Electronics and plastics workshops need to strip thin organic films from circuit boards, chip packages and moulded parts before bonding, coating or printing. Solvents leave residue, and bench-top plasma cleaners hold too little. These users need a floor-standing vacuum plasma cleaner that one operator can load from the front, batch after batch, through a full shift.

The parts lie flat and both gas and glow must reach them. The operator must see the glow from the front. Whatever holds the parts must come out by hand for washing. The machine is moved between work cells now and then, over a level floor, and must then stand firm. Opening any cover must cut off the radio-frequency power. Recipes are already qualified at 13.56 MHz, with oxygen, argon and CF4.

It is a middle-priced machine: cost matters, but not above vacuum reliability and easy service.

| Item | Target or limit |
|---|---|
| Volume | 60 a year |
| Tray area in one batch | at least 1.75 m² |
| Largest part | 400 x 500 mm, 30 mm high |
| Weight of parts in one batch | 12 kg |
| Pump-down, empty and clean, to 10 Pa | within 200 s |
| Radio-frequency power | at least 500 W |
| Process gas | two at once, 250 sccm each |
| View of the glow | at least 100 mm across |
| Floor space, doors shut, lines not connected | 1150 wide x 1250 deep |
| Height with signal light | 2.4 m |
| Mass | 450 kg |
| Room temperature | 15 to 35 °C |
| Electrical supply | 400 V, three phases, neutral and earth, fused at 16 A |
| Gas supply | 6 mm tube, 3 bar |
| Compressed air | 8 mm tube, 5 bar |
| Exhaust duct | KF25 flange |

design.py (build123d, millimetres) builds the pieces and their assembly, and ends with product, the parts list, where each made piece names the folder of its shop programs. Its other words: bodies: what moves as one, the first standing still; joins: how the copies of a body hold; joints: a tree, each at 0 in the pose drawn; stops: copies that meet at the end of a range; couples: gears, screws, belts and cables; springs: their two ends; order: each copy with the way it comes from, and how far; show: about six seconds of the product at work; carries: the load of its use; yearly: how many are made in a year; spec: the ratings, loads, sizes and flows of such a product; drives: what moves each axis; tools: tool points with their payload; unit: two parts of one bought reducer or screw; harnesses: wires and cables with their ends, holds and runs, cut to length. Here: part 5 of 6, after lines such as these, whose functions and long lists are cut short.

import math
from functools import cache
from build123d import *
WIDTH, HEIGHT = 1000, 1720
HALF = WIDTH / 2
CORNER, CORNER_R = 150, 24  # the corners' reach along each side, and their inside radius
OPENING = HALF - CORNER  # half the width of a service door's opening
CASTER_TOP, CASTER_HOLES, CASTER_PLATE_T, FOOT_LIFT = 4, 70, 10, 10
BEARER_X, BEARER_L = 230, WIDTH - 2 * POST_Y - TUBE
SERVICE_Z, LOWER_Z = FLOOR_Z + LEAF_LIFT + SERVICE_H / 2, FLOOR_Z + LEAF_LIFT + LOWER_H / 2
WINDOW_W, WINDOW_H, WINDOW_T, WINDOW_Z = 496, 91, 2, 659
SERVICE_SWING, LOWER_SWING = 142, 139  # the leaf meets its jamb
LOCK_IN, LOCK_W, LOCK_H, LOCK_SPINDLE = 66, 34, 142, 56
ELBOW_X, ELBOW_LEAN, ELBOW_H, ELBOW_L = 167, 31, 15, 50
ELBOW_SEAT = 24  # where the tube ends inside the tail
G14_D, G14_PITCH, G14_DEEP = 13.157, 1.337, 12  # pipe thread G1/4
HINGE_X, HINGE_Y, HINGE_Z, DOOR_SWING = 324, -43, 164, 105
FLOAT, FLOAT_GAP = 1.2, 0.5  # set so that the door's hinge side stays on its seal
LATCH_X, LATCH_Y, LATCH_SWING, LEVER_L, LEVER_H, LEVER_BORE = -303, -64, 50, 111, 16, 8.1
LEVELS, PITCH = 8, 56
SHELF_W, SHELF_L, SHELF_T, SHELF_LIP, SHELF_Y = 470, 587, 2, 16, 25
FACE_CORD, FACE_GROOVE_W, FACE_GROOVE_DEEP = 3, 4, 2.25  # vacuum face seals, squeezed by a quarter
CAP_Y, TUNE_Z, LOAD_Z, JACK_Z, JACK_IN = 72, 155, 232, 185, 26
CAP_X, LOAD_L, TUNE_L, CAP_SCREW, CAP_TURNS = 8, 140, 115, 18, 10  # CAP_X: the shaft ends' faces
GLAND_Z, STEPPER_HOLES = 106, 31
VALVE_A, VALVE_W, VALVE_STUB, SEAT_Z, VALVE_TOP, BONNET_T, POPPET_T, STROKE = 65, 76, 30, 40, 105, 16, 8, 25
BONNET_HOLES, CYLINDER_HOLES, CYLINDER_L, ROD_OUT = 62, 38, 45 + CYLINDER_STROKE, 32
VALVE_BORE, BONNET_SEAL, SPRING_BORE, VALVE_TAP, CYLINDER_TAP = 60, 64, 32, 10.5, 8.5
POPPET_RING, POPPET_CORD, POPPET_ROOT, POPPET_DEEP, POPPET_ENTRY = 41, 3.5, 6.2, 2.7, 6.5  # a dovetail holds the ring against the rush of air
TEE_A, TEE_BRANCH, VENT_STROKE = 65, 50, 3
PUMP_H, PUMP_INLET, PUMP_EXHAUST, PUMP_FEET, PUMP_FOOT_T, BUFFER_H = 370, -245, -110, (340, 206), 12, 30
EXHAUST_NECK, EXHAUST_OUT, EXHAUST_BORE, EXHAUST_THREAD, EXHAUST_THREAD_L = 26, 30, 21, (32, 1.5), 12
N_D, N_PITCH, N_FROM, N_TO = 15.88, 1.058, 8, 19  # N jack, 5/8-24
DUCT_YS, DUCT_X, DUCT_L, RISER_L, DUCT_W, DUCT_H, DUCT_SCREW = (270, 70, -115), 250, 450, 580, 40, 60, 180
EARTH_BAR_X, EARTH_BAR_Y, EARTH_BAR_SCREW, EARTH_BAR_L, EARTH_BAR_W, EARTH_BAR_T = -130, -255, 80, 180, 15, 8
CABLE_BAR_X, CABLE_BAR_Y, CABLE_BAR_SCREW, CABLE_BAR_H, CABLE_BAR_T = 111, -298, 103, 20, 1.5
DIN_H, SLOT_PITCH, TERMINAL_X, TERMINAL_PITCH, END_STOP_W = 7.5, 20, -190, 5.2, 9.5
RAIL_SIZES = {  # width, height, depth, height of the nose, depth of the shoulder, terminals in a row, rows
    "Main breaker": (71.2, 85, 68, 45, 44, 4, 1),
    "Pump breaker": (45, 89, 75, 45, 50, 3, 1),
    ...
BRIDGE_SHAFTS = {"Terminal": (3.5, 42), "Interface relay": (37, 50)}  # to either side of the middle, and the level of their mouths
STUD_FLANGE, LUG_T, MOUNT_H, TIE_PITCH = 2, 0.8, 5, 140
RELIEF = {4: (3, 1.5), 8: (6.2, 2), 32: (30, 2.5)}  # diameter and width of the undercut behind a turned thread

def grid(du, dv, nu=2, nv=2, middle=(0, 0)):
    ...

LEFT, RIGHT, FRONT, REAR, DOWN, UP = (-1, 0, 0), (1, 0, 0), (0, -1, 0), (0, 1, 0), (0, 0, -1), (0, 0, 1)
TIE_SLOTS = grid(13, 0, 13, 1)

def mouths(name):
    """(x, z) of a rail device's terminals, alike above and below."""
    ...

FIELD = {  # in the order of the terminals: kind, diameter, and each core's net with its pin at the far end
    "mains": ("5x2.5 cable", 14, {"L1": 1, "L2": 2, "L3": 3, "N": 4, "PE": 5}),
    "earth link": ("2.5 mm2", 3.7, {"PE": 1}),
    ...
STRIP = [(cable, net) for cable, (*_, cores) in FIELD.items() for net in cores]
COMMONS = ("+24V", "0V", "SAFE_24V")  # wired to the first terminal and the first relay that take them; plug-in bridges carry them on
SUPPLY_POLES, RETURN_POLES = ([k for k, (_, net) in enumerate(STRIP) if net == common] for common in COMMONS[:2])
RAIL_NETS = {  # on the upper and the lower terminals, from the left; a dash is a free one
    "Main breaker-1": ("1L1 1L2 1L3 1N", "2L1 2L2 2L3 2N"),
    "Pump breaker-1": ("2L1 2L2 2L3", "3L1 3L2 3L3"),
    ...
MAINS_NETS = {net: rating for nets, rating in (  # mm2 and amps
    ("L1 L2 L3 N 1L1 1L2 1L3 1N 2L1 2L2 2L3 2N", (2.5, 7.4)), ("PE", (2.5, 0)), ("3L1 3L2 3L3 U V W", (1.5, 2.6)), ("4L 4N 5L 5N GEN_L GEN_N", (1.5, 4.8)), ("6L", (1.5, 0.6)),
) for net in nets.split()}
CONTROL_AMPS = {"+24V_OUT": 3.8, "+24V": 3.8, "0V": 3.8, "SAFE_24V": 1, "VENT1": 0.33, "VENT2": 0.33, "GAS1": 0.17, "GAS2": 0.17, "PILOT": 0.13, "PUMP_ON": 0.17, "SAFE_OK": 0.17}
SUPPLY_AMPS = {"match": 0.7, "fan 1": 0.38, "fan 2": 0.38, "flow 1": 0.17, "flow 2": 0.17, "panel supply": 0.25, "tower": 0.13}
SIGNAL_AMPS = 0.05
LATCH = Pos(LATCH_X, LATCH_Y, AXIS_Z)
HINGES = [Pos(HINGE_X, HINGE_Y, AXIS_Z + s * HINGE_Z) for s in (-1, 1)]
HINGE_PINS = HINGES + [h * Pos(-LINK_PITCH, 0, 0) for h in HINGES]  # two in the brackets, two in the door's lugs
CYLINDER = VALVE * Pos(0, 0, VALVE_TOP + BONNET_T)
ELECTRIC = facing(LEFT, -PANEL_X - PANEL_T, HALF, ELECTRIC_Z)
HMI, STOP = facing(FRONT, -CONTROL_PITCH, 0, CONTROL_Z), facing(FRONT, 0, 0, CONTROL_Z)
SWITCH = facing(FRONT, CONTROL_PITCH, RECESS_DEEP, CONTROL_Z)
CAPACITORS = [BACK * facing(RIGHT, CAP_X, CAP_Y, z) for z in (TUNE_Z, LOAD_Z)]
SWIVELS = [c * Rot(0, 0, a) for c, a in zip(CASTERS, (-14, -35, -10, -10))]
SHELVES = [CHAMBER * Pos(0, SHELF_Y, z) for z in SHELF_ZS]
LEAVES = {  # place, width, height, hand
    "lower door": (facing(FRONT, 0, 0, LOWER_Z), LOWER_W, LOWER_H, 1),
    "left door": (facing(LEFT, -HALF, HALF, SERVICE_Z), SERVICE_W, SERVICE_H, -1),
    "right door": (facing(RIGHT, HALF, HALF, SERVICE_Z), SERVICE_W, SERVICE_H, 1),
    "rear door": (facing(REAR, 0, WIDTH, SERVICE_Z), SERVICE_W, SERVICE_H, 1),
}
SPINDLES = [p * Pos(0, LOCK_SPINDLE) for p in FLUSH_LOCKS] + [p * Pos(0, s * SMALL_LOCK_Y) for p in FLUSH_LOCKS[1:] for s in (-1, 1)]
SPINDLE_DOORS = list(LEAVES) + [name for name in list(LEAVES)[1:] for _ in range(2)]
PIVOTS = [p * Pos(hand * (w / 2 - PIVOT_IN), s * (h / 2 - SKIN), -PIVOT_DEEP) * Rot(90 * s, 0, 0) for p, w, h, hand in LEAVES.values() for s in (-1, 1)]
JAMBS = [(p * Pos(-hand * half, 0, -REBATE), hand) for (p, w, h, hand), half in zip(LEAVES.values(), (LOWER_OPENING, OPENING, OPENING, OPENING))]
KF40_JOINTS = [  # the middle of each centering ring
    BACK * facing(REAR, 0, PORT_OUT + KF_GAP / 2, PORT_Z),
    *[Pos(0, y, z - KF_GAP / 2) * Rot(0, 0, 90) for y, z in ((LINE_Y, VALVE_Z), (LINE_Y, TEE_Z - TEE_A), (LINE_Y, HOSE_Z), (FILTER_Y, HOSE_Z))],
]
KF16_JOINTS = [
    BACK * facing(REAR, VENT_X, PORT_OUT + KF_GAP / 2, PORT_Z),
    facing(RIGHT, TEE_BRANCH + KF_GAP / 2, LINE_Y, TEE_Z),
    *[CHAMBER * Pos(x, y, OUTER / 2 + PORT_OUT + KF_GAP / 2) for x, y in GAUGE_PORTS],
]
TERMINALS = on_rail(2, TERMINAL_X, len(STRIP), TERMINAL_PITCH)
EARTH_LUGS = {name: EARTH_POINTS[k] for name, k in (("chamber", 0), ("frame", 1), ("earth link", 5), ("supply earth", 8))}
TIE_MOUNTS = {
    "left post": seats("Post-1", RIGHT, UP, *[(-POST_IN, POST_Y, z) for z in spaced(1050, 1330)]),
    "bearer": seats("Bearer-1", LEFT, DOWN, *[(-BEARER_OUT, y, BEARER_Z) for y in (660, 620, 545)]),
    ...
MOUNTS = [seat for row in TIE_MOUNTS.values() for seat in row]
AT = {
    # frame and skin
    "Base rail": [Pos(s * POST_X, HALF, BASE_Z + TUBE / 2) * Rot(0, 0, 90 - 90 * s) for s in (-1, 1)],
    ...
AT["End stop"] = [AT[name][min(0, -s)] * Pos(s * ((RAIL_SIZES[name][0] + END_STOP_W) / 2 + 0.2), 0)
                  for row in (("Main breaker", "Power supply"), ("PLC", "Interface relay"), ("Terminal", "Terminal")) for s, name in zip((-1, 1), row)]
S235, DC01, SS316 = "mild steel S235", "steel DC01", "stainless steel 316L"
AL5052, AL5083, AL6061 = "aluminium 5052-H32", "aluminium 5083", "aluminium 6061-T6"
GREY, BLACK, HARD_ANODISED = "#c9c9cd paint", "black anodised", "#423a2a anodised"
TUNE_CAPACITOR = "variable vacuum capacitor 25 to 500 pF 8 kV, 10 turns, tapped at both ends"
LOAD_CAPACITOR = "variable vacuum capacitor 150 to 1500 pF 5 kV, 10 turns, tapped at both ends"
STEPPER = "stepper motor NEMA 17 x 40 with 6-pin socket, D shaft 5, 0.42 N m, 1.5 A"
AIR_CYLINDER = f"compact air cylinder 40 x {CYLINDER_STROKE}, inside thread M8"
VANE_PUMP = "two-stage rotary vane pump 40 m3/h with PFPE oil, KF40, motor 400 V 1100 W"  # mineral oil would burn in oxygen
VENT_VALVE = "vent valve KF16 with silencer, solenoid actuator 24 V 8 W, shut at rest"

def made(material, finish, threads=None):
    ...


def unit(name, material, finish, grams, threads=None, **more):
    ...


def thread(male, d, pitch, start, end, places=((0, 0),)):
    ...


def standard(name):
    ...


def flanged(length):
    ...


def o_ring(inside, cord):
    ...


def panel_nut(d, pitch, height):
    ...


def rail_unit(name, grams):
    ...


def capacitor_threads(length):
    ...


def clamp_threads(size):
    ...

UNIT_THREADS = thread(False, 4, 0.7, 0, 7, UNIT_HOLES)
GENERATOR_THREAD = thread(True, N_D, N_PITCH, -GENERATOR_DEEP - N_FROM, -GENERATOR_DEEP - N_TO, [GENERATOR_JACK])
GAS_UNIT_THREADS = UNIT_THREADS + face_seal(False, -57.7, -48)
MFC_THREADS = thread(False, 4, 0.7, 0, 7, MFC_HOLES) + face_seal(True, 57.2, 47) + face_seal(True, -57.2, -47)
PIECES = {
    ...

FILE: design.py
    "Input strap": made("copper", "silver"),
    "Earth strap": made("copper", "silver"),
    "Tune strap": made("copper", "silver"),
    "Feed strap": made("copper", "silver"),
    "Match coil": made("copper", "silver"),
    "Capacitor spacer": made("brass C360", "silver"),
    "Input link": made("brass C360", "silver"),
    "Chassis screw": standard("ISO4762 M6x12"),
    "Cover nut": {"bought": "CLINCH M4"},
    "Cover screw": standard("ISO7380 M4x8"),
    "Strap screw": standard("ISO4762 M6x10"),
    "Match foot screw": standard("ISO4762 M5x16"),
    "Tune capacitor": unit(TUNE_CAPACITOR, "copper and ceramic", "silver", 765, capacitor_threads(TUNE_L)),
    "Load capacitor": unit(LOAD_CAPACITOR, "copper and ceramic", "silver", 1650, capacitor_threads(LOAD_L)),
    "Tune shaft": unit(TUNE_CAPACITOR, "stainless steel 303", "stainless", 9),
    "Load shaft": unit(LOAD_CAPACITOR, "stainless steel 303", "stainless", 9),
    "Spacer screw": standard("ISO4762 M6x35"),
    "Capacitor screw": standard("ISO4762 M4x8"),
    "Link screw": standard("ISO4762 M4x10"),
    "RF jack": unit("N jack, bulkhead M16 x 1, 50 ohm, 1 kW, M4 stud", "brass", "nickel", 40, thread(True, 16, 1, 0, -10) + thread(True, 4, 0.7, -JACK_IN, -JACK_IN - 8) + thread(True, N_D, N_PITCH, N_FROM, N_TO)),
    "Jack nut": panel_nut(16, 1, 3),
    "Stepper": unit(STEPPER, "steel", "black paint", 276, thread(False, 3, 0.5, 0, -4.5, grid(STEPPER_HOLES, STEPPER_HOLES))),
    "Stepper shaft": unit(STEPPER, "stainless steel 303", "ground steel", 8),
    "Stepper screw": standard("ISO4762 M3x6"),
    "Coupling": made("PEEK", "#c9b48c plastic"),
    "Coupling screw": standard("ISO4026 M4x8"),
    "Match board": made("FR4", "green"),
    "Board standoff": {"bought": "STANDOFF M3x12"},
    "Board screw": standard("ISO4762 M3x6"),
    "Match gland": unit("screened cable gland M16 x 1.5", "brass", "nickel", 25, thread(True, 16, 1.5, 0, -10)),
    "Match gland nut": panel_nut(16, 1.5, 3),
    # isolation valve
    "Valve body": made(AL6061, "aluminium"),
    "Valve stub": made(AL6061, "aluminium"),
    "Valve poppet": made(SS316, "stainless"),
    "Poppet O-ring": o_ring(POPPET_RING, POPPET_CORD),
    "Valve bellows": made(SS316, "stainless"),
    "Valve spring": made("spring steel", "blackened steel"),
    "Valve bonnet": made(SS316, "stainless"),
    "Bonnet O-ring": o_ring(BONNET_SEAL, FACE_CORD),
    "Bonnet screw": standard("ISO4762 M5x25"),
    "Valve cylinder": unit(AIR_CYLINDER, "aluminium", "aluminium", 360),
    "Valve cylinder rod": unit(AIR_CYLINDER, "stainless steel 304", "ground steel", 60, thread(False, 8, 1.25, -ROD_OUT, 12 - ROD_OUT)),
    "Cylinder screw": standard("ISO4762 M5x75"),
    # pump and vacuum line
    "Pump": unit(VANE_PUMP, "aluminium and cast iron", "grey paint", 42000),
    "Pump motor": unit(VANE_PUMP, "aluminium and steel", "dark grey paint", 26500),
    "Pump rotor": unit(VANE_PUMP, "steel", "black paint", 800),
    "Pump buffer": unit("oil-proof rubber mount 40 x 30, M8 stud and M8 socket", "rubber NBR", "black rubber", 85, thread(True, 8, 1.25, BUFFER_H, BUFFER_H + 23) + thread(False, 8, 1.25, 0, 10)),
    "Buffer bolt": flanged(12),
    "Pump nut": standard("ISO7040 M8"),
    "Drip tray": made(DC01, GREY),
    "Bellows hose": unit("vacuum bellows hose KF40, 250 long", "stainless steel 316", "stainless", 193, flexible=True),
    "Line tee": unit("vacuum reducing tee KF40 with KF16 branch", "stainless steel 304", "stainless", 385),
    "KF40 ring": unit("KF40 centering ring with FKM O-ring 42 x 5", "stainless steel 304", "stainless", 6),
    "KF40 seal": unit("KF40 centering ring with FKM O-ring 42 x 5", "rubber FKM", "black rubber", 5.4),
    "KF40 clamp": unit("KF clamp KF40 for two screws, tapped half", "aluminium", "aluminium", 37, clamp_threads(40)),
    "KF40 clamp cap": unit("KF clamp KF40 for two screws, plain half", "aluminium", "aluminium", 37),
    "KF16 ring": unit("KF16 centering ring with FKM O-ring 18 x 5", "stainless steel 304", "stainless", 2.5),
    "KF16 seal": unit("KF16 centering ring with FKM O-ring 18 x 5", "rubber FKM", "black rubber", 2.7),
    "KF16 clamp": unit("KF clamp KF16 for two screws, tapped half", "aluminium", "aluminium", 22, clamp_threads(16)),
    "KF16 clamp cap": unit("KF clamp KF16 for two screws, plain half", "aluminium", "aluminium", 22),
    "Clamp screw": standard("ISO4762 M5x16"),
    "Vent valve": unit(VENT_VALVE, "stainless steel 304", "stainless", 380),
    "Vent plunger": unit(VENT_VALVE, "stainless steel 430", "stainless", 45),
    "Vacuum gauge": unit("vacuum gauge KF16, Pirani, 24 V 1 W", "stainless steel 304", "grey paint", 107),
    "Vacuum switch": unit("vacuum switch KF16, closes under 20 mbar, 24 V", "stainless steel 304", "stainless", 180),
    "Mist filter": unit("oil mist filter KF40, 40 m3/h, 25 mm hose outlet", "aluminium", "dark grey paint", 800),
    "Exhaust hose": unit("oil hose 32 x 25, 620 long", "rubber NBR", "black rubber", 240),
    "Hose clip": unit("worm drive hose clip 25 to 40", "stainless steel 304", "stainless", 18),
    "Exhaust port": made(AL6061, "aluminium", thread(True, *EXHAUST_THREAD, EXHAUST_OUT + RELIEF[32][1], EXHAUST_OUT + EXHAUST_THREAD_L)),
    "Exhaust nut": panel_nut(*EXHAUST_THREAD, 7),
    # gas and air
    "Gas plate": made(AL5052, "aluminium"),
    "Plate screw": standard("ISO7380 M6x10"),
    "Gas unit screw": standard("ISO7380 M4x10"),
    "Flow controller": unit("mass flow controller 1/4 face seal, multi-gas, 300 sccm in CF4, 38 wide, 24 V 4 W", "stainless steel 316", "stainless", 880, MFC_THREADS),
    "Gas regulator": unit("gas regulator 0.5 to 3 bar, 6 mm compression in, 1/4 face seal out", "stainless steel 316", "stainless", 420, GAS_UNIT_THREADS),
    "Gas valve": unit("gas shut-off valve, solenoid 24 V 4 W, shut at rest, 1/4 face seal in, 6 mm compression out", "stainless steel 316", "stainless", 280, GAS_UNIT_THREADS),
    "Face seal gasket": unit("face seal gasket 1/4", "nickel alloy 200", "nickel", 0.5),
    "Branch tube": made(SS316, "stainless"),
    "Inlet tube": made(SS316, "stainless"),
    "Gas tee": unit("compression union tee for 6 mm tube", "stainless steel 316", "stainless", 60),
    "Gas inlet": unit("bulkhead union for 6 mm tube, M12 x 1", "stainless steel 316", "stainless", 40, thread(True, 12, 1, 0, -26)),
    "Gas inlet nut": panel_nut(12, 1, 4),
    "Side elbow": unit("bulkhead elbow G1/4 for 6 mm tube in 18.5 conduit", SS316, "black plastic", 80, thread(True, G14_D, G14_PITCH, 0, -26)),
    "Elbow nut": unit("lock nut G1/4", "brass", "nickel", 5, thread(False, G14_D, G14_PITCH, 0, 5)),
    "Air inlet": unit("push-in bulkhead union for 8 mm tube, M16 x 1", "brass", "nickel", 45, thread(True, 16, 1, 0, -26)),
    "Air inlet nut": panel_nut(16, 1, 3),
    "Air regulator": unit("air filter regulator G1/4 with gauge and push-in fittings", "aluminium", "light grey paint", 250, UNIT_THREADS),
    "Air switch": unit("air pressure switch 4 bar, 24 V, push-in fittings", "aluminium", "black paint", 90, UNIT_THREADS),
    "Pilot valve": unit("pneumatic solenoid valve 3/2, G1/8, 24 V DC 3 W, closed at rest", "aluminium", "aluminium", 120, UNIT_THREADS),
    # electrics
    "Generator": unit("RF generator 13.56 MHz 600 W, 19 inch 3U, air cooled, 230 V 1100 W", "aluminium and electronics", "dark grey paint", 12000, GENERATOR_THREAD),
    "RF plug": unit("N plug, angled, for 10 mm coax, 50 ohm", "brass", "nickel", 60, thread(False, N_D, N_PITCH, N_FROM, N_TO)),
    "Rack nut": unit("square weld nut DIN 928 M6", S235, GREY, 2.7, thread(False, 6, 1, 0, 5)),
    "Rack screw": standard("ISO7380 M6x12"),
    "Electrical plate": made(AL5052, "aluminium"),
    "DIN rail": unit("top-hat rail 35 x 7.5, 440 long", "steel", "zinc steel", 145),
    "Rail screw": standard("ISO7380 M4x6"),
    "Wire duct": unit("slotted wire duct 40 x 60 with lid, 450 long", "PVC", "grey plastic", 110),
    "Wire duct lid": unit("slotted wire duct 40 x 60 with lid, 450 long", "PVC", "grey plastic", 45),
    "Riser duct": unit("slotted wire duct 40 x 60 with lid, 580 long", "PVC", "grey plastic", 140),
    "Riser duct lid": unit("slotted wire duct 40 x 60 with lid, 580 long", "PVC", "grey plastic", 60),
    "Earth bar": made("brass C360", "brass"),
    "Cable bar": made("galvanised steel DX51D", "zinc steel"),
    "Earth bar screw": standard("ISO4762 M4x12"),
    "Main breaker": rail_unit("circuit breaker 4-pole C16 400 V", 270),
    "Pump breaker": rail_unit("motor protection breaker 3-pole 2.5 to 4 A 400 V", 260),
    "Generator breaker": rail_unit("circuit breaker 2-pole C10 230 V", 135),
    "Control breaker": rail_unit("circuit breaker 1-pole C4 230 V", 68),
    "Phase relay": rail_unit("phase sequence relay 400 V", 90),
    "Contactor": rail_unit("contactor 3-pole 9 A with mirror contact, coil 24 V DC", 130),
    "Power supply": rail_unit("rail power supply 24 V 5 A 120 W", 432),
    "PLC": rail_unit("PLC CPU, 18 in, 12 out, RS-485, 110 wide, 24 V", 415),
    "Analogue module": rail_unit("PLC analogue module, 4 in, 2 out, 45 wide, 24 V", 170),
    "Safety relay": rail_unit("safety relay 24 V", 193),
    "Interface relay": rail_unit("interface relay 24 V 6 A", 29),
    "Terminal": rail_unit("rail terminal 2.5 mm2 24 A", 8),
    "Earth terminal": unit("snap-on earth terminal 2.5 mm2, its foot in contact with the rail", "PA6-GF30 V0", "#9cc428 plastic", 10),
    "Supply bridge": unit("insulated plug-in bridge, pitch 5.2, 24 A, red, cut to length", "copper and PA6", "red plastic", 18),
    "Return bridge": unit("insulated plug-in bridge, pitch 5.2, 24 A, blue, cut to length", "copper and PA6", "blue plastic", 21),
    "Long relay bridge": unit("insulated plug-in bridge, pitch 6.5, 8 poles, blue", "copper and PA6", "blue plastic", 5),
    "Short relay bridge": unit("insulated plug-in bridge, pitch 6.5, 4 poles, red", "copper and PA6", "red plastic", 2.5),
    "End stop": rail_unit("end stop for a 35 mm rail", 9),
    "Roof fan": unit("axial fan 120 x 120 x 38, 24 V 9 W, 185 m3/h, with finger guard", "PBT-GF30 V0", "black plastic", 260),
    "Fan screw": standard("ISO7380 M4x45"),
    "Fan nut": standard("ISO10511 M4"),
    "Mains gland": unit("cable gland M25 x 1.5", "PA6", "black plastic", 20, thread(True, 25, 1.5, 0, -10)),
    "Mains gland nut": panel_nut(25, 1.5, 5),
    "Tie mount": unit("self-adhesive cable tie mount 28 x 28", "PA6", "white plastic", 1.5),
    "Earth stud": unit("earth weld stud M6 x 12 with contact flange", S235, "nickel", 4.7, thread(True, 6, 1, STUD_FLANGE, 14)),
    "Earth nut": unit("serrated flange nut M6, DIN 6923", "steel", "zinc steel", 3.3, thread(False, 6, 1, 0, 6)),
    "Lug screw": standard("ISO4762 M5x8"),
    "Chamber earth screw": standard("ISO4762 M6x12"),
}


def every(*names):
    """All copies of those pieces."""
    return [f"{name}-{k + 1}" for name in names for k in range(len(AT[name]))]


def some(name, *numbers):
    return [f"{name}-{k}" for k in numbers]


def spot(place, x=0, y=0, z=0):
    return [round(v, 3) for v in (place * Pos(x, y, z)).position]


def way(place, x=0, y=0, z=1):
    return [round(v, 6) for v in (place * Pos(x, y, z)).position - place.position]


# ---------------------------------------------------------------- what moves

BODIES, JOINTS, STOPS = {"frame": []}, [], []


def joint(name, kind, parent, copies, place, axis, span=None, stops=(), **more):
    """A body and the joint that it moves on, under one name. A stop is (where, moving copy, standing copy)."""
    BODIES[name] = copies
    JOINTS.append({"name": name, "type": kind, "on": parent, "moves": name, "at": spot(place), "axis": list(axis), **({"range": span} if span else {}), **more})
    STOPS.extend({"joint": name, "at": where, "between": [a, b]} for where, a, b in stops)

DOOR_OPEN = {"latch": LATCH_SWING, "door": DOOR_SWING}
DOOR_COPIES = [
    *every("Chamber door", "Door seal", "RF gasket", "Shower plate", "Shower screw", "Sensor flag", "Flag screw", "Door elbow", "Hinge leaf", "Leaf screw"),
    *every("Sapphire pane", "Pane ring", "Viewport O-ring", "Viewport liner", "Viewport cushion", "Viewport glass", "Viewport screen", "Viewport ring", "Viewport screw"),
    *every("Latch base", "Latch pin", "Latch wave washer", "Latch screw"),
    *some("Hinge pin", 3, 4), *[f"{name}-{k}" for name in ("Thrust bearing", "Dome nut") for k in (5, 6, 7, 8)],
]
joint("door", "hinge", "frame", every("Hinge link", "Hinge bush", "Float screw"), HINGES[0], UP, [0, DOOR_SWING],
      [(DOOR_SWING, "Hinge link-1", "Hinge bracket-1")], after={"latch": LATCH_SWING}, holds_by="hand")
joint("door float", "hinge", "door", DOOR_COPIES, HINGE_PINS[2], UP, [-FLOAT, FLOAT],
      [(FLOAT, "Hinge leaf-1", "Float screw-1"), (-FLOAT, "Hinge leaf-1", "Float screw-2")], after=DOOR_OPEN, holds_by="load")
joint("latch", "hinge", "door float", every("Latch lever"), LATCH, DOWN, [0, LATCH_SWING],
      [(0, "Latch lever-1", "Keeper pin-1"), (LATCH_SWING, "Latch lever-1", "Latch base-1")], holds_by=["Latch wave washer-1", "Latch lever-1"])
for n, shelf in enumerate(SHELVES, 1):
    joint(f"electrode {n}", "slide", "frame", [f"Electrode-{n}", f"Contact pin-{n}", f"Contact nut-{n}"], shelf, FRONT, [0, SHELF_Y + SHELF_L],
          [(0, f"Contact pin-{n}", f"Contact socket-{n}")], after=DOOR_OPEN, comes_out=True)
    if n <= LEVELS:
        joint(f"tray {n}", "slide", f"electrode {n}", [f"Tray-{n}"], shelf, FRONT, [0, SHELF_Y + SHELF_L],
              [(0, f"Tray-{n}", f"Electrode-{n}")], after=DOOR_OPEN, comes_out=True, loose=True)
# The shut poppet rests on its O-ring, squeezed by 11 to 19 %, up to 0.4 short of the metal seat
joint("isolation valve", "slide", "frame", every("Valve poppet", "Poppet O-ring", "Valve cylinder rod"), CYLINDER, UP, [0, STROKE],
      [(0, "Valve poppet-1", "Valve body-1"), (STROKE, "Valve cylinder rod-1", "Valve cylinder-1")])
for n, name in enumerate(("chamber vent", "line vent"), 1):  # each is shut by a spring of its own
    joint(name, "slide", "frame", [f"Vent plunger-{n}"], KF16_JOINTS[n - 1], way(KF16_JOINTS[n - 1]), [0, VENT_STROKE],
          [(end, f"Vent plunger-{n}", f"Vent valve-{n}") for end in (0, VENT_STROKE)])
for n, name in enumerate(("Tune", "Load"), 1):
    rotor = [f"{name} shaft-1", f"Stepper shaft-{n}", f"Coupling-{n}", *some("Coupling screw", n, n + 2)]
    joint(f"{name.lower()} capacitor", "hinge", "frame", rotor, CAPACITORS[n - 1], RIGHT, [-180 * CAP_TURNS, 180 * CAP_TURNS])
joint("pump", "hinge", "frame", every("Pump rotor"), AT["Pump rotor"][0] * Pos(0, 0, 240), FRONT)
joint("main switch", "hinge", "frame", every("Main switch knob"), SWITCH, REAR, [0, 90], holds_by=["Main switch body-1", "Main switch knob-1"])
joint("emergency stop", "slide", "frame", every("Stop head"), STOP, REAR, [0, 5], holds_by=["Stop body-1", "Stop head-1"])  # a twist lets it go

LOCKS = [f"{door} {part}" for door, part in zip(SPINDLE_DOORS, ["handle"] * 4 + ["low lock", "high lock"] * 3)]
LEAF_COPIES = every("Lower door", "Left door", "Service door")
LOCK_JAMBS = ["Lower jamb-1", "Front shell-1", "Front shell-1", "Right corner-1"]
PIVOT_JAMBS = ["Front shell-1", "Left corner-1", "Right corner-1", "Left corner-1"]
for n, (door, (_, _, _, hand)) in enumerate(LEAVES.items(), 1):
    pair, swing = (2 * n - 1, 2 * n), LOWER_SWING if n == 1 else SERVICE_SWING
    fittings = [f"{name}-{n}" for name in ("Flush lock housing", "Flush lock button", "Lock strap", "Earth stud", "Earth nut")]
    fittings += [c for name in ("Pivot nut", "Pivot screw", "Lock strap screw") for c in some(name, *pair)]
    fittings += every("Window pane") if n == 1 else [f"Small lock {part}-{k - 2}" for part in ("body", "nut") for k in pair]
    joint(door, "hinge", "frame", [LEAF_COPIES[n - 1], *fittings], PIVOTS[2 * n - 2], (0, 0, hand), [0, swing], [(swing, LEAF_COPIES[n - 1], PIVOT_JAMBS[n - 1])],
          after={lock: 90 for lock in LOCKS if lock.startswith(door)}, holds_by="hand")
for n, (lock, door, rotor, seat) in enumerate(zip(LOCKS, SPINDLE_DOORS, every("Flush lock handle", "Small lock insert"), every("Flush lock housing", "Small lock body")), 1):
    sense = LEAVES[door][3] * (1 if n <= 4 else -1)
    # a swing handle is lifted out of its housing before it is turned
    joint(lock, "hinge", door, [rotor, f"Lock cam-{n}", f"Cam screw-{n}"], SPINDLES[n - 1], way(SPINDLES[n - 1], z=sense), [0, 90], holds_by=[seat, rotor])
for n, swivel in enumerate(SWIVELS, 1):
    joint(f"caster {n}", "hinge", "frame", [f"Caster body-{n}"], swivel * Pos(0, 0, 77), UP)
    joint(f"wheel {n}", "hinge", f"caster {n}", [f"Caster wheel-{n}"], AT["Caster wheel"][n - 1], way(swivel, 0, 1, 0))
    joint(f"thumbwheel {n}", "hinge", f"caster {n}", [f"Caster thumbwheel-{n}"], swivel * Pos(0, 0, 55), UP)
    joint(f"foot {n}", "slide", f"caster {n}", [f"Caster foot-{n}"], swivel, UP, [0, FOOT_LIFT], holds_by=[f"Caster body-{n}", f"Caster foot-{n}"])

DRIVES = [
    {"joint": "isolation valve", "by": every("Valve cylinder", "Valve cylinder rod"), "rated": 520, "peak": 570, "speed": 50},  # 1144 mm2 at 5 bar open it against 410 N
    *[{"joint": name, "by": [f"Vent valve-{n}", f"Vent plunger-{n}"], "rated": 20, "peak": 30, "speed": 100} for n, name in enumerate(("chamber vent", "line vent"), 1)],
    *[{"joint": f"{name} capacitor", "by": [f"Stepper-{n}", f"Stepper shaft-{n}"], "rated": 0.33, "peak": 0.42, "speed": 720} for n, name in enumerate(("tune", "load"), 1)],
    {"joint": "pump", "by": every("Pump motor", "Pump rotor"), "rated": 7.3, "peak": 16, "speed": 8640},
]


# ---------------------------------------------------------------- joins


def joined(how, copies, *others):
    return [[a, b, how] for a in copies for b in others]


def paired(how, copies, others):
    return [[a, b, how] for a, b in zip(copies, others, strict=True)]


TERMINAL_COPIES = [f"{name}-{AT[name].index(place) + 1}" for place, (_, net) in zip(TERMINALS, STRIP) for name in ["Earth terminal" if net == "PE" else "Terminal"]]
RAIL_ROWS = [
    every("Main breaker", "Pump breaker", "Generator breaker", "Control breaker", "Phase relay", "Contactor", "Power supply"),
    every("PLC", "Analogue module", "Safety relay", "Interface relay"),
    TERMINAL_COPIES,
]
KF40_SIDES = ["Pump port-1", "Valve stub-1", "Line tee-1", "Pump-1", "Pump-1"], ["Valve stub-2", "Line tee-1", "Bellows hose-1", "Bellows hose-1", "Mist filter-1"]
KF16_SIDES = ["Small port-1", "Line tee-1", "Small port-2", "Small port-3"], every("Vent valve", "Vacuum gauge", "Vacuum switch")
JOINS = [
    # cabinet: MIG on the tubes, TIG and spot welds on the skin
    *joined("weld", some("Cross beam", 1, 2) + every("Pump beam", "Floor pan"), *every("Base rail")),
    *paired("weld", every("Caster plate", "Post"), some("Base rail", 1, 1, 2, 2) * 2),
    *paired("weld", every("Caster plate"), some("Cross beam", 1, 2, 1, 2)),
    *joined("weld", some("Cross beam", 3, 5) + every("Front shell"), "Post-1", "Post-3"),
    *joined("weld", some("Cross beam", 4, 6), "Post-2", "Post-4"),
    *joined("weld", every("Bearer"), "Cross beam-3", "Cross beam-4", "Generator cradle-1"),
    *paired("weld", every("Panel bracket"), some("Post", 2, 2, 1, 1, 3, 3, 4, 4)),
    *paired("weld", every("Left corner", "Right corner"), some("Post", 2, 4)),
    *joined("weld", every("Front shell", "Left corner", "Right corner"), "Floor pan-1", "Roof-1"),
    *joined("weld", some("Cross beam", 5, 6), "Roof-1"),
    *joined("weld", every("Lower jamb", "Lintel", "Switch recess"), "Front shell-1"),
    *joined("weld", every("Stop backing", "Tower backing"), "Front shell-1", "Cross beam-5"),
    *paired("weld", every("Pivot nut"), [leaf for leaf in LEAF_COPIES for _ in range(2)]),
    *paired("snap", every("Pivot bush"), ["Floor pan-1", "Lintel-1"] + ["Floor pan-1", "Roof-1"] * 3),
    *paired("glue", every("Short foam strip", "Long foam strip"), LOCK_JAMBS),
    *joined("glue", every("Label plate"), "Front shell-1"),
    ["Window pane-1", "Lower door-1", "glue"],
    ["Drip tray-1", "Floor pan-1", "rests"],
    *joined("weld", every("Rack nut"), "Generator cradle-1"),
    # chamber and valve: TIG
    *joined("weld", every("Chamber side", "Chamber bottom", "Chamber top"), "Chamber flange-1", "Chamber back-1"),
    *joined("weld", every("Chamber side"), "Chamber bottom-1", "Chamber top-1"),
    *joined("weld", every("Chamber foot"), "Chamber bottom-1"),
    *paired("weld", every("Pump port", "Small port"), ["Chamber back-1"] * 2 + ["Chamber top-1"] * 2),
    *joined("weld", every("Valve stub"), "Valve body-1"),
    ["Valve bellows-1", "Valve bonnet-1", "weld"],
    *paired("press", every("Hinge bush"), some("Hinge link", 1, 1, 2, 2) * 2),
    ["RF gasket-1", "Chamber door-1", "glue"],
    ["Latch pin-1", "Latch base-1", "press"],
    ["Keeper pin-1", "Latch keeper-1", "press"],
    *paired("glue", every("Float screw"), some("Hinge link", 1, 1, 2, 2)),
    *paired("glue", every("Dome nut"), [pin for pin in every("Hinge pin") for _ in range(2)]),
    *paired("glue", every("Pivot screw"), every("Pivot nut")),
    *paired("glue", every("Cam screw"), every("Flush lock handle", "Small lock insert")),
    *paired("glue", every("Coupling screw"), every("Coupling") * 2),
    *paired("glue", every("Buffer bolt"), every("Pump buffer")),
    ["Valve poppet-1", "Valve cylinder rod-1", "glue"],
    # matching unit: the coil is silver soldered
    *joined("press", every("Cover nut", "Board standoff"), "Match chassis-1"),
    *joined("solder", every("Tune strap", "Feed strap"), "Match coil-1"),
    *[j for side in KF40_SIDES for j in paired("clamp", every("KF40 clamp"), side)],
    *[j for side in KF16_SIDES for j in paired("clamp", every("KF16 clamp"), side)],
    *joined("clamp", every("Hose clip"), "Exhaust hose-1"),
    *paired("crimp", every("Inlet tube") * 2, every("Gas regulator", "Gas inlet")),
    *paired("crimp", every("Branch tube"), every("Gas valve")),
    *joined("crimp", every("Branch tube"), "Gas tee-1"),
    # electrics
    *joined("clamp", every("Touch panel clamp"), "Touch panel-1"),
    *joined("glue", every("Touch panel glass", "Touch panel display"), "Touch panel-1"),
    *paired("snap", every("Wire duct lid", "Riser duct lid"), every("Wire duct", "Riser duct")),
    *[j for n, row in enumerate(RAIL_ROWS, 1) for j in joined("snap", row, f"DIN rail-{n}")],
    *joined("press", every("Supply bridge"), *[TERMINAL_COPIES[k] for k in SUPPLY_POLES]),
    *joined("press", every("Return bridge"), *[TERMINAL_COPIES[k] for k in RETURN_POLES]),
    *joined("press", every("Long relay bridge"), *every("Interface relay")),
    *paired("press", some("Short relay bridge", *[1] * 4, *[2] * 4), every("Interface relay")),
    *paired("snap", every("End stop"), some("DIN rail", 1, 1, 2, 2, 3, 3)),
    *paired("glue", every("Tie mount"), [copy for copy, _ in MOUNTS]),
    *paired("weld", every("Earth stud"), LEAF_COPIES + ["Floor pan-1"] * 4 + ["Bearer-1"]),
]


# ---------------------------------------------------------------- order of assembly


def copies_of(item):
    """A piece's name stands for all its copies."""
    return item if isinstance(item, list) else every(item) if item in AT else [item]


def put(side, travel, *items):
    """One step for each item, all from the same side."""
    return [{"put": copies_of(item), "from": list(side), "travel": travel} for item in items]


def led(item, *moves):
    return [{"put": copies_of(item), "path": [list(m) for m in moves]}]


def group(name, first, *steps):
    return [{"group": name, "steps": [{"put": copies_of(first)}, *[s for part in steps for s in part]]}]


def mount_copies(row):
    return [f"Tie mount-{MOUNTS.index(seat) + 1}" for seat in TIE_MOUNTS[row]]


def stuck_on(row):
    """Tie mounts come in through the nearer side opening."""
    place = TIE_MOUNTS[row][0][1]
    x, y, _ = place.position
    past_jamb = [(0, math.copysign(100, HALF - y), 0)] * (abs(y - HALF) > OPENING)
    return led(mount_copies(row), way(place, z=60), *past_jamb, (math.copysign(WIDTH, x), 0, 0))


def kf_ring(size, *numbers):
    return some(f"KF{size} ring", *numbers) + some(f"KF{size} seal", *numbers)


def clamped(n, *out):
    """The two halves of the nth KF clamp close on their joint, and its screws draw them together."""
    place = (KF40_JOINTS + KF16_JOINTS)[n - 1]
    half, cap = every("KF40 clamp", "KF16 clamp")[n - 1], every("KF40 clamp cap", "KF16 clamp cap")[n - 1]
    return led(half, way(place, 0, -85, 0), *out) + led(cap, way(place, 0, 85, 0), *out) + led(some("Clamp screw", 2 * n - 1, 2 * n), way(place, 0, 85, 0), *out)


def pinned(*pins):
    """Hinge pins go in from above and take a dome nut at each end."""
    lows, highs = [2 * n - 1 for n in pins], [2 * n for n in pins]
    return put(UP, 125, some("Hinge pin", *pins)) + put(UP, 20, some("Dome nut", *highs)) + put(DOWN, 20, some("Dome nut", *lows))


CABINET_STEPS = [
    [{"put": ["Base rail-1"]}],
    put(RIGHT, 50, some("Cross beam", 1, 2) + every("Pump beam"), "Base rail-2"),
    put(DOWN, 30, "Caster plate"),
    put(UP, 100, "Floor pan", some("Earth stud", 5, 6, 7, 8), "Post"),
    put(FRONT, 60, some("Cross beam", 3, 4, 5, 6)),
    put(UP, 60, "Bearer"),
    group("cradle", "Generator cradle", put(REAR, 20, "Rack nut")),
    put(DOWN, 60, "@cradle"),
    put(FRONT, 30, some("Panel bracket", 1, 2, 7, 8)),
    put(REAR, 30, some("Panel bracket", 3, 4, 5, 6)),
    group("front", "Front shell", put(REAR, 60, "Lower jamb", "Lintel", "Switch recess", "Stop backing")),
    put(UP, HEIGHT, "@front", "Left corner", "Right corner"),
    put(UP, 60, "Tower backing", "Roof"),
    put(LEFT, 20, "Earth stud-9"),
    put(UP, 40, "Pump buffer"),
    put(DOWN, 60, "Buffer bolt"),
    put(DOWN, 30, every("Caster top", "Caster body", "Caster wheel", "Caster thumbwheel", "Caster foot")),
    *[led(every("Caster screw")[k::2], (0, 0, -12.5), (0, y, 0), (0, 0, -100)) for k, y in enumerate((-32, 32))],
]
MATCH_STEPS = [
    group("chassis", "Match chassis", put(FRONT, 20, "Cover nut", "Board standoff")),
    put(REAR, 60, "@chassis", "Chassis screw", some("Ceramic standoff", 3, 4), "Match board", "Board screw"),
    group("coil", "Match coil", put(FRONT, 15, "Feed strap"), put(UP, 40, "Tune strap")),
    group("network", "Input strap",
          put(LEFT, 20, "Input link"),
          put(RIGHT, 30, "Link screw", "Capacitor spacer", every("Tune capacitor", "Tune shaft"), every("Load capacitor", "Load shaft")),
          put(LEFT, 40, "Spacer screw", "Strap screw-4"),
          put(RIGHT, 25, "Earth strap", "@coil"),
          put(RIGHT, 10, "Capacitor screw")),
    put(REAR, 140, "@network", some("Strap screw", 1, 2, 3), some("Match foot screw", 1, 2)),
    group("tuner", "Motor bracket",
          put(RIGHT, 30, every("Stepper", "Stepper shaft")),
          put(LEFT, 20, "Stepper screw", "Coupling"),
          put(UP, 10, some("Coupling screw", 1, 2))),
    led("@tuner", (12, 0, 0), (0, 140, 0)),
    put(REAR, 140, some("Match foot screw", 3, 4)),
    put(UP, 10, some("Coupling screw", 3, 4)),
    put(UP, 30, "Jack nut"),
    put(LEFT, 40, "RF jack"),
    put(RIGHT, 20, "Match gland"),
    put(LEFT, 12, "Match gland nut"),
]
CHAMBER_STEPS = [
    group("chamber", "Chamber bottom",
          put(UP, 50, "Chamber side", "Chamber top"),
          put(FRONT, 50, "Chamber flange"),
          put(REAR, 50, "Chamber back", "Pump port", "Small port-1"),
          put(UP, 50, some("Small port", 2, 3)),
          put(DOWN, 30, "Chamber foot"),
          put(REAR, 80, "Feed wall O-ring", "Feed insulator", "Feed ring", "Feed screw", "Feed rod O-ring", "Feed rod", "Chamber earth screw"),
          put(FRONT, 700, some("Ceramic standoff", 1, 2), "Spacer", "Feed shim", "Live bar", "Return bar", "Pump baffle"),
          put(FRONT, 700, "Live bar screw", "Return bar screw", "Baffle screw", "Contact socket"),
          put(RIGHT, 40, some("Comb", 1, 2, 3), every("Comb screw")[:6]),
          put(LEFT, 40, some("Comb", 4, 5, 6), every("Comb screw")[6:]),
          *MATCH_STEPS),
    put(REAR, 1050, "@chamber"),
    put(DOWN, 60, "Chamber bolt"),
    put(FRONT, 40, "Hinge bracket"),
    led("Bracket screw", (40, 0, 0), (0, 60, 60), (0, 300, 0), (200, 0, 0)),
    group("keeper", "Latch keeper", put(UP, 40, "Keeper pin")),
    put(FRONT, 40, "@keeper"),
    led("Keeper screw", (-45, 0, 0), (0, 300, 0), (-200, 0, 0)),
]
VACUUM_STEPS = [
    led(every("Pump", "Pump motor", "Pump rotor"), (0, 0, 25), (0, 850, 0)),
    put(UP, 15, "Pump nut"),
    put(REAR, 260, "Drip tray"),
    group("valve insert", "Valve poppet",
          put(UP, 110, "Valve bellows", "Valve bonnet", "Valve spring", every("Valve cylinder", "Valve cylinder rod"), "Cylinder screw"),
          put(DOWN, 10, "Poppet O-ring")),
    group("valve", "Valve body",
          put(DOWN, 10, "Valve stub-1"),
          put(FRONT, 10, "Valve stub-2"),
          put(UP, 90, "Bonnet O-ring", "@valve insert", "Bonnet screw")),
    put(REAR, 320, kf_ring(40, 1), "@valve", kf_ring(16, 1), ["Vent valve-1", "Vent plunger-1"]),
    clamped(1, (-110, 0, 0), (0, 300, 0)),
    put(DOWN, 30, kf_ring(40, 2)),
    led("Line tee", (0, 0, -160), (0, 300, 0)),
    put(DOWN, 30, kf_ring(40, 3)),
    put(UP, 20, kf_ring(40, 4, 5), "Mist filter", kf_ring(16, 3, 4), "Vacuum gauge", "Vacuum switch"),
    put(LEFT, 100, "Bellows hose"),  # it is squeezed short to pass the centering rings
    clamped(3, (0, 0, -40), (0, 300, 0)),
    put(RIGHT, 20, kf_ring(16, 2)),
    led(["Vent valve-2", "Vent plunger-2"], (20, 0, 0), (0, 0, 25), (0, 300, 0)),
    *[clamped(n) for n in (2, 4, 5, 6, 7, 8, 9)],
    put(REAR, 60, "Exhaust port"),
    led("Exhaust nut", (0, -60, 0), (-150, 0, 0), (0, 150, 0)),
    put(RIGHT, 30, "Hose clip-1"),
    led("Hose clip-2", (0, -30, 0), (-150, 0, 0), (0, 150, 0)),
    [{"put": ["Exhaust hose-1"], "in_place": "threaded"}],  # it is bent, and pushed through its clips onto both spigots
]
GAS_STEPS = [
    group("mixer", "Gas tee", put(UP, 15, "Branch tube-1"), put(DOWN, 15, "Branch tube-2")),
    group("gas panel", "Gas plate",
          put(RIGHT, 30, every("Flow controller", "Air regulator", "Air switch", "Pilot valve"), "Cable bar-3", every("Rail screw")[-2:], mount_copies("gas plate edge")),
          put(FRONT, 20, some("Face seal gasket", 1, 2), "Gas valve", "@mixer"),
          put(REAR, 20, some("Face seal gasket", 3, 4), "Gas regulator"),
          put(LEFT, 15, "Gas unit screw", mount_copies("gas plate"))),
    put(RIGHT, 30, "Side elbow"),
    led("Elbow nut", (-70, 0, 0), (0, 200, 0), (150, 0, 0)),
    put(RIGHT, 200, "@gas panel"),
    put(RIGHT, 15, some("Plate screw", 5, 6, 7, 8)),
    led("Inlet tube", (0, 12.5, 0), (0, 0, 26), (0, -200, 0), (200, 0, 0)),
    led("Gas inlet nut", (0, 0, 30), (0, -60, 0), (-120, 0, 0), (0, 150, 0)),
    put(REAR, 30, "Gas inlet", "Air inlet"),
    led("Air inlet nut", (0, -60, 0), (-120, 0, 0), (0, 150, 0)),
]
ELECTRIC_STEPS = [
    put(FRONT, 480, "Generator", "Rack screw"),
    put(LEFT, 20, "RF plug-1"),
    put(REAR, 20, "RF plug-2"),
    put(FRONT, 70, every("Touch panel", "Touch panel glass", "Touch panel display"), "Stop guard", every("Stop body", "Stop head"), "Label plate"),
    put(UP, 10, some("Touch panel clamp", 1, 2)),
    put(DOWN, 10, some("Touch panel clamp", 3, 4)),
    put(REAR, 30, "Stop nut", "Stop contacts", "Main switch body"),
    put(FRONT, 80, every("Main switch plate", "Main switch knob"), "Main switch screw", "Door sensor", "Sensor nut-1"),
    put(REAR, 60, "Sensor nut-2", "Mains gland"),
    led("Mains gland nut", (0, -60, 0), (-120, 0, 0), (0, 150, 0)),
    put(UP, 20, every("Tower stem", "Tower lens", "Tower cap")),
    put(DOWN, 50, "Tower nut", "Roof fan"),
    put(UP, 50, "Fan screw"),
    put(DOWN, 10, "Fan nut"),
    *[led(f"Interlock switch-{n}", way(p, z=-25), way(p, 35 * hand, 0, 0), way(p, z=100)) + put(way(p), 25, f"Interlock nut-{n}") for n, (p, hand) in enumerate(JAMBS, 1)],
    *[stuck_on(row) for row in TIE_MOUNTS if not row.startswith("gas plate")],
    group("electrical panel", "Electrical plate",
          put(LEFT, 70, "DIN rail", "Wire duct", "Riser duct", some("Cable bar", 1, 2), every("Rail screw")[:-2], "Earth bar", "Earth bar screw", "Lug screw"),
          put(LEFT, 70, *RAIL_ROWS[:2], TERMINAL_COPIES[::2], TERMINAL_COPIES[1::2], "End stop"),
          put(LEFT, 40, every("Supply bridge", "Return bridge", "Long relay bridge", "Short relay bridge"))),
    put(LEFT, 200, "@electrical panel"),
    put(LEFT, 15, some("Plate screw", 1, 2, 3, 4), "Earth nut-9"),
    put(LEFT, 20, "Wire duct lid", "Riser duct lid"),
    put(REAR, 320, "Match cover", "Cover screw"),
]
SHELF_STEPS = [
    *[group(f"shelf {n}", f"Electrode-{n}", put(REAR, 10, f"Contact pin-{n}"), put(FRONT, 10, f"Contact nut-{n}")) + put(FRONT, 650, f"@shelf {n}") for n in range(1, LEVELS + 2)],
    put(FRONT, 650, "Tray"),
]
DOOR_STEPS = [
    *[group(f"link {n}", f"Hinge link-{n}",
            put(DOWN, 15, some("Hinge bush", 2 * n - 1, 2 * n + 3)),
            put(UP, 15, some("Hinge bush", 2 * n, 2 * n + 4)),
            put(FRONT, 25, some("Float screw", 2 * n - 1, 2 * n))) for n in (1, 2)],
    group("door", "Chamber door",
          put(REAR, 20, "Door seal", "RF gasket", "Shower plate", "Sapphire pane", some("Viewport cushion", 2), "Pane ring", "Shower screw"),
          put(FRONT, 30, "Viewport O-ring", "Viewport liner", some("Viewport cushion", 1), "Viewport glass", "Viewport screen", "Viewport ring", "Viewport screw"),
          put(UP, 35, "Sensor flag", "Flag screw"),
          put(FRONT, 50, "Door elbow", "Latch base", "Latch screw", "Hinge leaf", "Leaf screw", "@link 1", "@link 2", some("Thrust bearing", 5, 6, 7, 8)),
          pinned(3, 4)),
    put(FRONT, 100, "@door", some("Thrust bearing", 1, 2, 3, 4)),
    pinned(1, 2),
    [{**put(FRONT, 70, "Latch lever")[0], "turn": {"at": spot(LATCH), "axis": list(DOWN), "angle": LATCH_SWING - 3}}],
    put(FRONT, 30, "Latch wave washer"),
    put(UP, 40, "Latch pin"),
]


def reached(name, k, door, lift=0):
    start = AT[name][k - 1].position
    free = start + (0, 0, lift) + Vector(way(LEAVES[door][0], z=-12 if door == "lower door" else -50))
    if door == "lower door":
        stations = [(0, free.Y, free.Z), (0, free.Y, WINDOW_Z), (0, -100, WINDOW_Z)]
    else:
        x, y = math.copysign(BEARER_X, free.X), free.Y if door == "rear door" else CORNER + LOCK_IN
        stations = [(free.X, y, free.Z), (free.X, y, LOWER_Z), (x, y, LOWER_Z), (x, -100, LOWER_Z)]
    points = [start, start + (0, 0, lift), free, *map(Vector, stations)]
    return led(f"{name}-{k}", *[[round(v, 3) for v in b - a] for a, b in zip(points, points[1:]) if a != b])


def leaf_steps(n, door):
    out, back = way(LEAVES[door][0]), way(LEAVES[door][0], z=-1)
    low, high, small = 2 * n - 1, 2 * n, (2 * n - 3, 2 * n - 2)
    cams = [k for k, name in enumerate(SPINDLE_DOORS, 1) if name == door]
    extras = [] if n == 1 else put(out, 30, some("Small lock body", *small) + some("Small lock insert", *small)) + put(back, 30, some("Small lock nut", *small))
    return [
        *put(UP, 20, f"Pivot bush-{low}", f"Earth nut-{n + 4}"),
        *put(DOWN, 20, f"Pivot bush-{high}"),
        *put(out, 30, every("Short foam strip", "Long foam strip")[n - 1]),
        *group(door, LEAF_COPIES[n - 1],
               put(UP, 20, f"Pivot nut-{low}"), put(DOWN, 20, f"Pivot nut-{high}"), put(back, 20, f"Earth stud-{n}", f"Earth nut-{n}"), extras,
               put(out, 30, [f"Flush lock {part}-{n}" for part in ("housing", "button", "handle")]),
               put(back, 30, f"Lock strap-{n}", some("Lock strap screw", low, high))),
        *put(out, 60, f"@{door}"),
        *reached("Pivot screw", low, door, 20),
        *reached("Pivot screw", high, door, -20),
        *[step for k in cams for name in ("Lock cam", "Cam screw") for step in reached(name, k, door)],
    ]


LEAF_STEPS = [leaf_steps(n, door) for n, door in enumerate(LEAVES, 1)][::-1] + [put(FRONT, 20, "Window pane")]
# Earth nuts and lug screws are run on loose at their steps, and come off again for their leads
ORDER = [s for part in CABINET_STEPS + CHAMBER_STEPS + VACUUM_STEPS + GAS_STEPS + ELECTRIC_STEPS + SHELF_STEPS + DOOR_STEPS + LEAF_STEPS for s in part]


# ---------------------------------------------------------------- lines

LEADS = {"ferrule": 5, "ring": 11, "spade": 12, "pluggable": 10, "RJ45": 22, "D-sub": 34, "M12": 40, "C13": 44}  # from a mouth to where the cable is free
PLATE_IN = "Plate screw-1"


def place_of(copy):
    name, number = copy.rsplit("-", 1)
    return AT[name][int(number) - 1]


def end(copy, by, at, out, row=None, **more):
    """at, out and row are in the piece's own coordinates."""
    place = place_of(copy)
    return {"on": copy, "by": by, "at": spot(place, *at), "out": way(place, *out), **({"row": way(place, *row)} if row else {}), **more}


def mate(copy, name, at=(0, 0, 0), out=DOWN):
    return [copy, name, spot(place_of(copy), *at), way(place_of(copy), *out)]


def elbow_end(copy):
    return end(copy, "fitting", (0, -ELBOW_SEAT, ELBOW_H), (0, -1, 0))


def air_port(name, x):
    return end(f"{name}-1", "fitting", (x, 0, 20), (math.copysign(1, x), 0, 0))


def stud_lug(n, out):
    """out is in the machine's coordinates."""
    return {**end(f"Earth stud-{n}", "ring M6", (0, 0, STUD_FLANGE), UP, UP), "out": list(out)}


def bar_lug(name, out=(0, -1, 0)):
    return end("Earth bar-1", "ring M5", (*EARTH_LUGS[name], EARTH_BAR_T), out, UP)


def terminals(cable):
    """The lower mouths of a field cable's terminals."""
    first, [(_, z)] = [name for name, _ in STRIP].index(cable), mouths("Terminal")
    middle = ((len(FIELD[cable][2]) - 1) * TERMINAL_PITCH / 2, -RAIL_SIZES["Terminal"][1] / 2, z)
    return end(TERMINAL_COPIES[first], "ferrule", middle, (0, -1, 0), RIGHT, pitch=TERMINAL_PITCH, after=PLATE_IN)


def tie(seat, d):
    copy, place = seat
    copy, lift = (f"Tie mount-{MOUNTS.index(seat) + 1}", MOUNT_H) if seat in MOUNTS else (copy, 0)
    return {"tie": copy, "at": spot(place, z=lift + math.ceil(d) / 2), "along": way(place, *RIGHT)}


def harness(name, after, ends, **more):
    return {"name": name, "after": after, "ends": ends, "holds": {}, "runs": [], "wires": [], "cables": [], **more}


def lay(loom, start, stop, *points, **more):
    """A run that leaves and meets its holds the way they point. Its free length is that of a smooth line through the points."""
    a, b = ({**loom["ends"], **loom["holds"]}[name] for name in (start, stop))
    first, last = (Vector(s["at"]) + Vector(s.get("out", UP)) * LEADS.get(s.get("by", "tie").split()[0], 0) for s in (a, b))
    headings = [Vector(a.get("out") or a["along"]), -Vector(b["out"]) if "out" in b else Vector(b["along"])]
    length = Edge.make_spline([first, *map(Vector, points), last], headings).length
    loom["runs"].append({"via": [start, math.ceil(round(length, 1)), *map(list, points), stop], **more})


def hose(name, after, kind, d, source, target, *via, holds=None, **more):
    return harness(name, after, {"in": source, "out": target}, holds=holds or {},
                   runs=[{"via": ["in", *via, "out"], **more}], cables=[{"kind": kind, "d": d, "from": "in", "to": "out"}])


def bond(name, after, source, target, *points, net="PE", size="4 mm2 flex green-yellow", length=None):
    loom = harness(name, after, {"a": source, "b": target}, wires=[[net, "a.1", "b.1", size]])
    if length:
        loom["runs"].append(["a", length, *points, "b"])
    else:
        lay(loom, "a", "b", *points)
    return loom


def field_cable(name):
    kind, d, pins = FIELD[name]
    mains = {2: "brown blue", 3: "brown black grey", 4: "brown black grey blue"}
    colours = f"{mains[len(pins) - 1]} green-yellow" if "PE" in pins else "white brown green yellow grey pink blue" if "screened" in kind else "brown blue black white"
    amps = {**CONTROL_AMPS, **{net: a for net, (_, a) in MAINS_NETS.items()}}
    amps["+24V"] = amps["0V"] = SUPPLY_AMPS.get(name) or max(amps.get(net, SIGNAL_AMPS) for net in pins if net not in ("+24V", "0V"))
    cores = [[net, str(k), str(pin), colour, amps.get(net, SIGNAL_AMPS)] for k, ((net, pin), colour) in enumerate(zip(pins.items(), colours.split()), 1)]
    return {"kind": kind, "d": d, "from": f"{name} terminals", "to": name, "cores": cores}


def tips(branch):
    return [tip for item in branch for tip in (tips(item) if isinstance(item, list) else [item] * isinstance(item, str))]


def cables_in(branch):
    served = {"safety loop" if tip in SAFETY_CHAIN else tip for tip in tips(branch)}
    return [name for name in FIELD if name in served]


def bundle(branch):
    sizes = [FIELD[name][1] for name in cables_in(branch)]
    return sum(sizes) if len(sizes) < 3 else 1.2 * math.hypot(*sizes)


def field_loom(name, *trunk, after=PLATE_IN):
    """Cables that leave their terminals by one tie on a cable bar.

    A branch lists its seats, glands and the points that it is led by, its side branches as lists, and last its far end.
    """
    cables = cables_in(trunk)
    loom = harness(name, after, {**{f"{cable} terminals": terminals(cable) for cable in cables}, **{tip: FAR_ENDS[tip] for tip in tips(trunk)}})
    xs = [TERMINAL_X + k * TERMINAL_PITCH for k, (cable, _) in enumerate(STRIP) if cable in cables]
    slots = [(n, s * CABLE_BAR_X + u) for n, s in ((2, 1), (1, -1)) for u, _ in TIE_SLOTS[1:-1]]
    bar, x = min(slots, key=lambda slot: abs(slot[1] - round(sum(xs) / len(xs))))
    loom["holds"]["bar"] = {**tie((f"Cable bar-{bar}", ELECTRIC * Pos(x, CABLE_BAR_Y, CABLE_BAR_H) * Rot(0, 0, -90)), bundle(trunk)), "after": PLATE_IN}
    for cable in cables:
        lay(loom, f"{cable} terminals", "bar")

    def follow(last, branch):
        points = []
        for k, item in enumerate(branch):
            if isinstance(item, list):
                follow(last, item)
            elif isinstance(item, tuple) and len(item) == 3:
                points.append(item)
            else:
                stop = item if isinstance(item, str) else f"hold {len(loom['holds'])}"
                if stop != item:
                    loom["holds"][stop] = item if isinstance(item, dict) else tie(item, bundle(branch[k:]))
                onward = cables_in(branch[k:])
                lay(loom, last, stop, *points, **({"cover": "ties"} if onward[1:] else {"cover": "grey sleeve"} if onward == ["safety loop"] else {}))
                last, points = stop, []

    follow("bar", trunk)
    loom["cables"] = [field_cable(cable) for cable in cables if cable != "safety loop"]
    if "safety loop" in cables:
        stops = ["safety loop terminals", *SAFETY_CHAIN, "safety loop terminals"]
        for channel, colour in ((1, "yellow"), (2, "violet")):
            nets = [f"S{channel}1", *[f"LOOP{channel}_{k}" for k in range(1, len(SAFETY_CHAIN))], f"S{channel}2"]
            pins = [2 * channel - 1, *[2 * channel - 1, 2 * channel] * len(SAFETY_CHAIN), 2 * channel]
            loom["wires"] += [[net, f"{a}.{p}", f"{b}.{q}", f"0.5 mm2 {colour}", SIGNAL_AMPS] for net, a, p, b, q in zip(nets, stops, pins[::2], stops[1:], pins[1::2])]
    if "match" in cables:  # its screen ends in the gland, and the cores go on to the board
        loom["ends"]["board"] = {"board": "Match board-1", "ref": "J1", "fitted_in_place": True}
        loom["runs"].append(["match", 62, "board"])
        loom["wires"] += [[net, f"match.{pin}", f"board.{pin}", f"0.34 mm2 {colour}", amps] for net, _, pin, colour, amps in field_cable("match")["cores"]]
    return loom


def panel_wiring(name, mains):
    """The plate's own wires. Mains wires lie low in the ducts and cross by the rear riser, control wires high and by the front one.

    Each net is chained from terminal to terminal, with twin ferrules where two wires meet.
    """
    loom, (riser, level) = harness(name, PLATE_IN, {}), (-1, 16) if mains else (1, 38)
    rows = [(copy, copy, copy.rsplit("-", 1)[0], side, nets.split()) for copy, both in RAIL_NETS.items() for side, nets in zip((1, -1), both)]
    rows += [(f"{cable} terminals", copy, "Terminal", 1, [net]) for copy, (cable, net) in zip(TERMINAL_COPIES, STRIP)]
    drops, chains, bridged = {}, {}, set()
    for owner, copy, kind, side, nets in rows:
        u, v, _ = (round(c, 3) for c in (ELECTRIC.inverse() * place_of(copy)).position)
        duct = min((y for y in DUCT_YS if side * (y - v) > 0), key=lambda y: abs(y - v))
        for pin, ((x, z), net) in enumerate(zip(mouths(kind), nets)):
            if net != "-" and (net in MAINS_NETS) == mains and (kind, net) not in bridged:
                if kind in BRIDGE_SHAFTS and net in COMMONS:
                    bridged.add((kind, net))
                slot = SLOT_PITCH * round((u + x) / SLOT_PITCH)
                drops.setdefault((duct, slot, side, owner, nets[:pin].count(net)), {})[net] = (copy, Vector(u + x, v + side * RAIL_SIZES[kind][1] / 2, DIN_H + z))

    def breakout(x, y):
        loom["holds"][f"duct {x}/{y}"] = {"at": spot(ELECTRIC, x, y, level), "along": list(UP if abs(x) == DUCT_X else REAR)}
        return f"duct {x}/{y}"

    def dress(start, stop, *points, **more):
        a, b = ({**loom["ends"], **loom["holds"]}[key] for key in (start, stop))
        corners = [a["at"], *points, b["at"]]
        length = sum(map(math.dist, corners, corners[1:])) - (LEADS["ferrule"] + 3) * ("out" in a)
        loom["runs"].append({"via": [start, round(length), *points, stop], "dressed": True, **more})

    for n, y in enumerate(DUCT_YS, 1):
        waiting, stops = sorted(drop for drop in drops if drop[0] == y)[::riser], []
        while waiting:  # six drops share a breakout, and the last ones that in the riser
            sharing, waiting = (waiting[:6], waiting[6:]) if len(waiting) > 9 else (waiting, [])
            stops.append(breakout(sharing[-1][1] + riser * 2 * SLOT_PITCH if waiting else riser * DUCT_X, y))
            for drop in sharing:
                (_, slot, side, owner, _), (copies, places) = drop, zip(*drops[drop].values())
                key, middle = f"{owner} {len(loom['ends']) + 1}", sum(places, Vector()) / len(places)
                loom["ends"][key] = {"on": copies[0], "by": "ferrule", "at": spot(ELECTRIC, *middle), "out": way(ELECTRIC, 0, side, 0), "row": way(ELECTRIC, *RIGHT),
                                     "pins": {str(k): spot(ELECTRIC, *p) for k, p in enumerate(places, 1)}}
                dress(key, stops[-1], spot(ELECTRIC, slot, y - side * (DUCT_W / 2 + 5), middle.Z), spot(ELECTRIC, slot, y, (middle.Z + level) / 2))
                for k, net in enumerate(drops[drop], 1):
                    chains.setdefault(net, []).append(f"{key}.{k}")
        for a, b in zip(stops, stops[1:]):
            dress(a, b, **{"in": f"Wire duct-{n}"})
    joints = [breakout(riser * DUCT_X, y) for y in DUCT_YS]
    for a, b in zip(joints, joints[1:]):
        dress(a, b, **{"in": f"Riser duct-{1 if mains else 2}"})
    if mains:  # on from the riser's top to the main switch
        stops = [joints[0]]
        for n, seat in enumerate(TIE_MOUNTS["roof left"] + TIE_MOUNTS["roof front"], 1):
            loom["holds"][f"roof {n}"] = tie(seat, 13.5)
            lay(loom, stops[-1], f"roof {n}", cover="spiral")
            stops.append(f"roof {n}")
        for key, side, prefix, points in (("switch in", 1, "", [(190, 135, 1655)]), ("switch out", -1, "1", [(195, 175, 1620), (200, 135, 1490)])):
            loom["ends"][key] = end("Main switch body-1", "ferrule", (0, side * 37, -45), (0, side, 0), RIGHT, pitch=14)
            lay(loom, stops[-1], key, *points, cover="spiral")
            for k, net in enumerate(("L1", "L2", "L3", "N"), 1):
                chains[prefix + net].append(f"{key}.{k}")
    for net, chain in chains.items():
        size, amps = MAINS_NETS.get(net) or (0.75 if CONTROL_AMPS.get(net, 0) > 1 else 0.5, CONTROL_AMPS.get(net, SIGNAL_AMPS))
        colour = "green-yellow" if net == "PE" else "blue" if net.endswith("N") or not mains else "black"
        loom["wires"] += [[net, a, b, f"{size} mm2 {colour}", amps] for a, b in zip(chain, chain[1:])]
    return loom
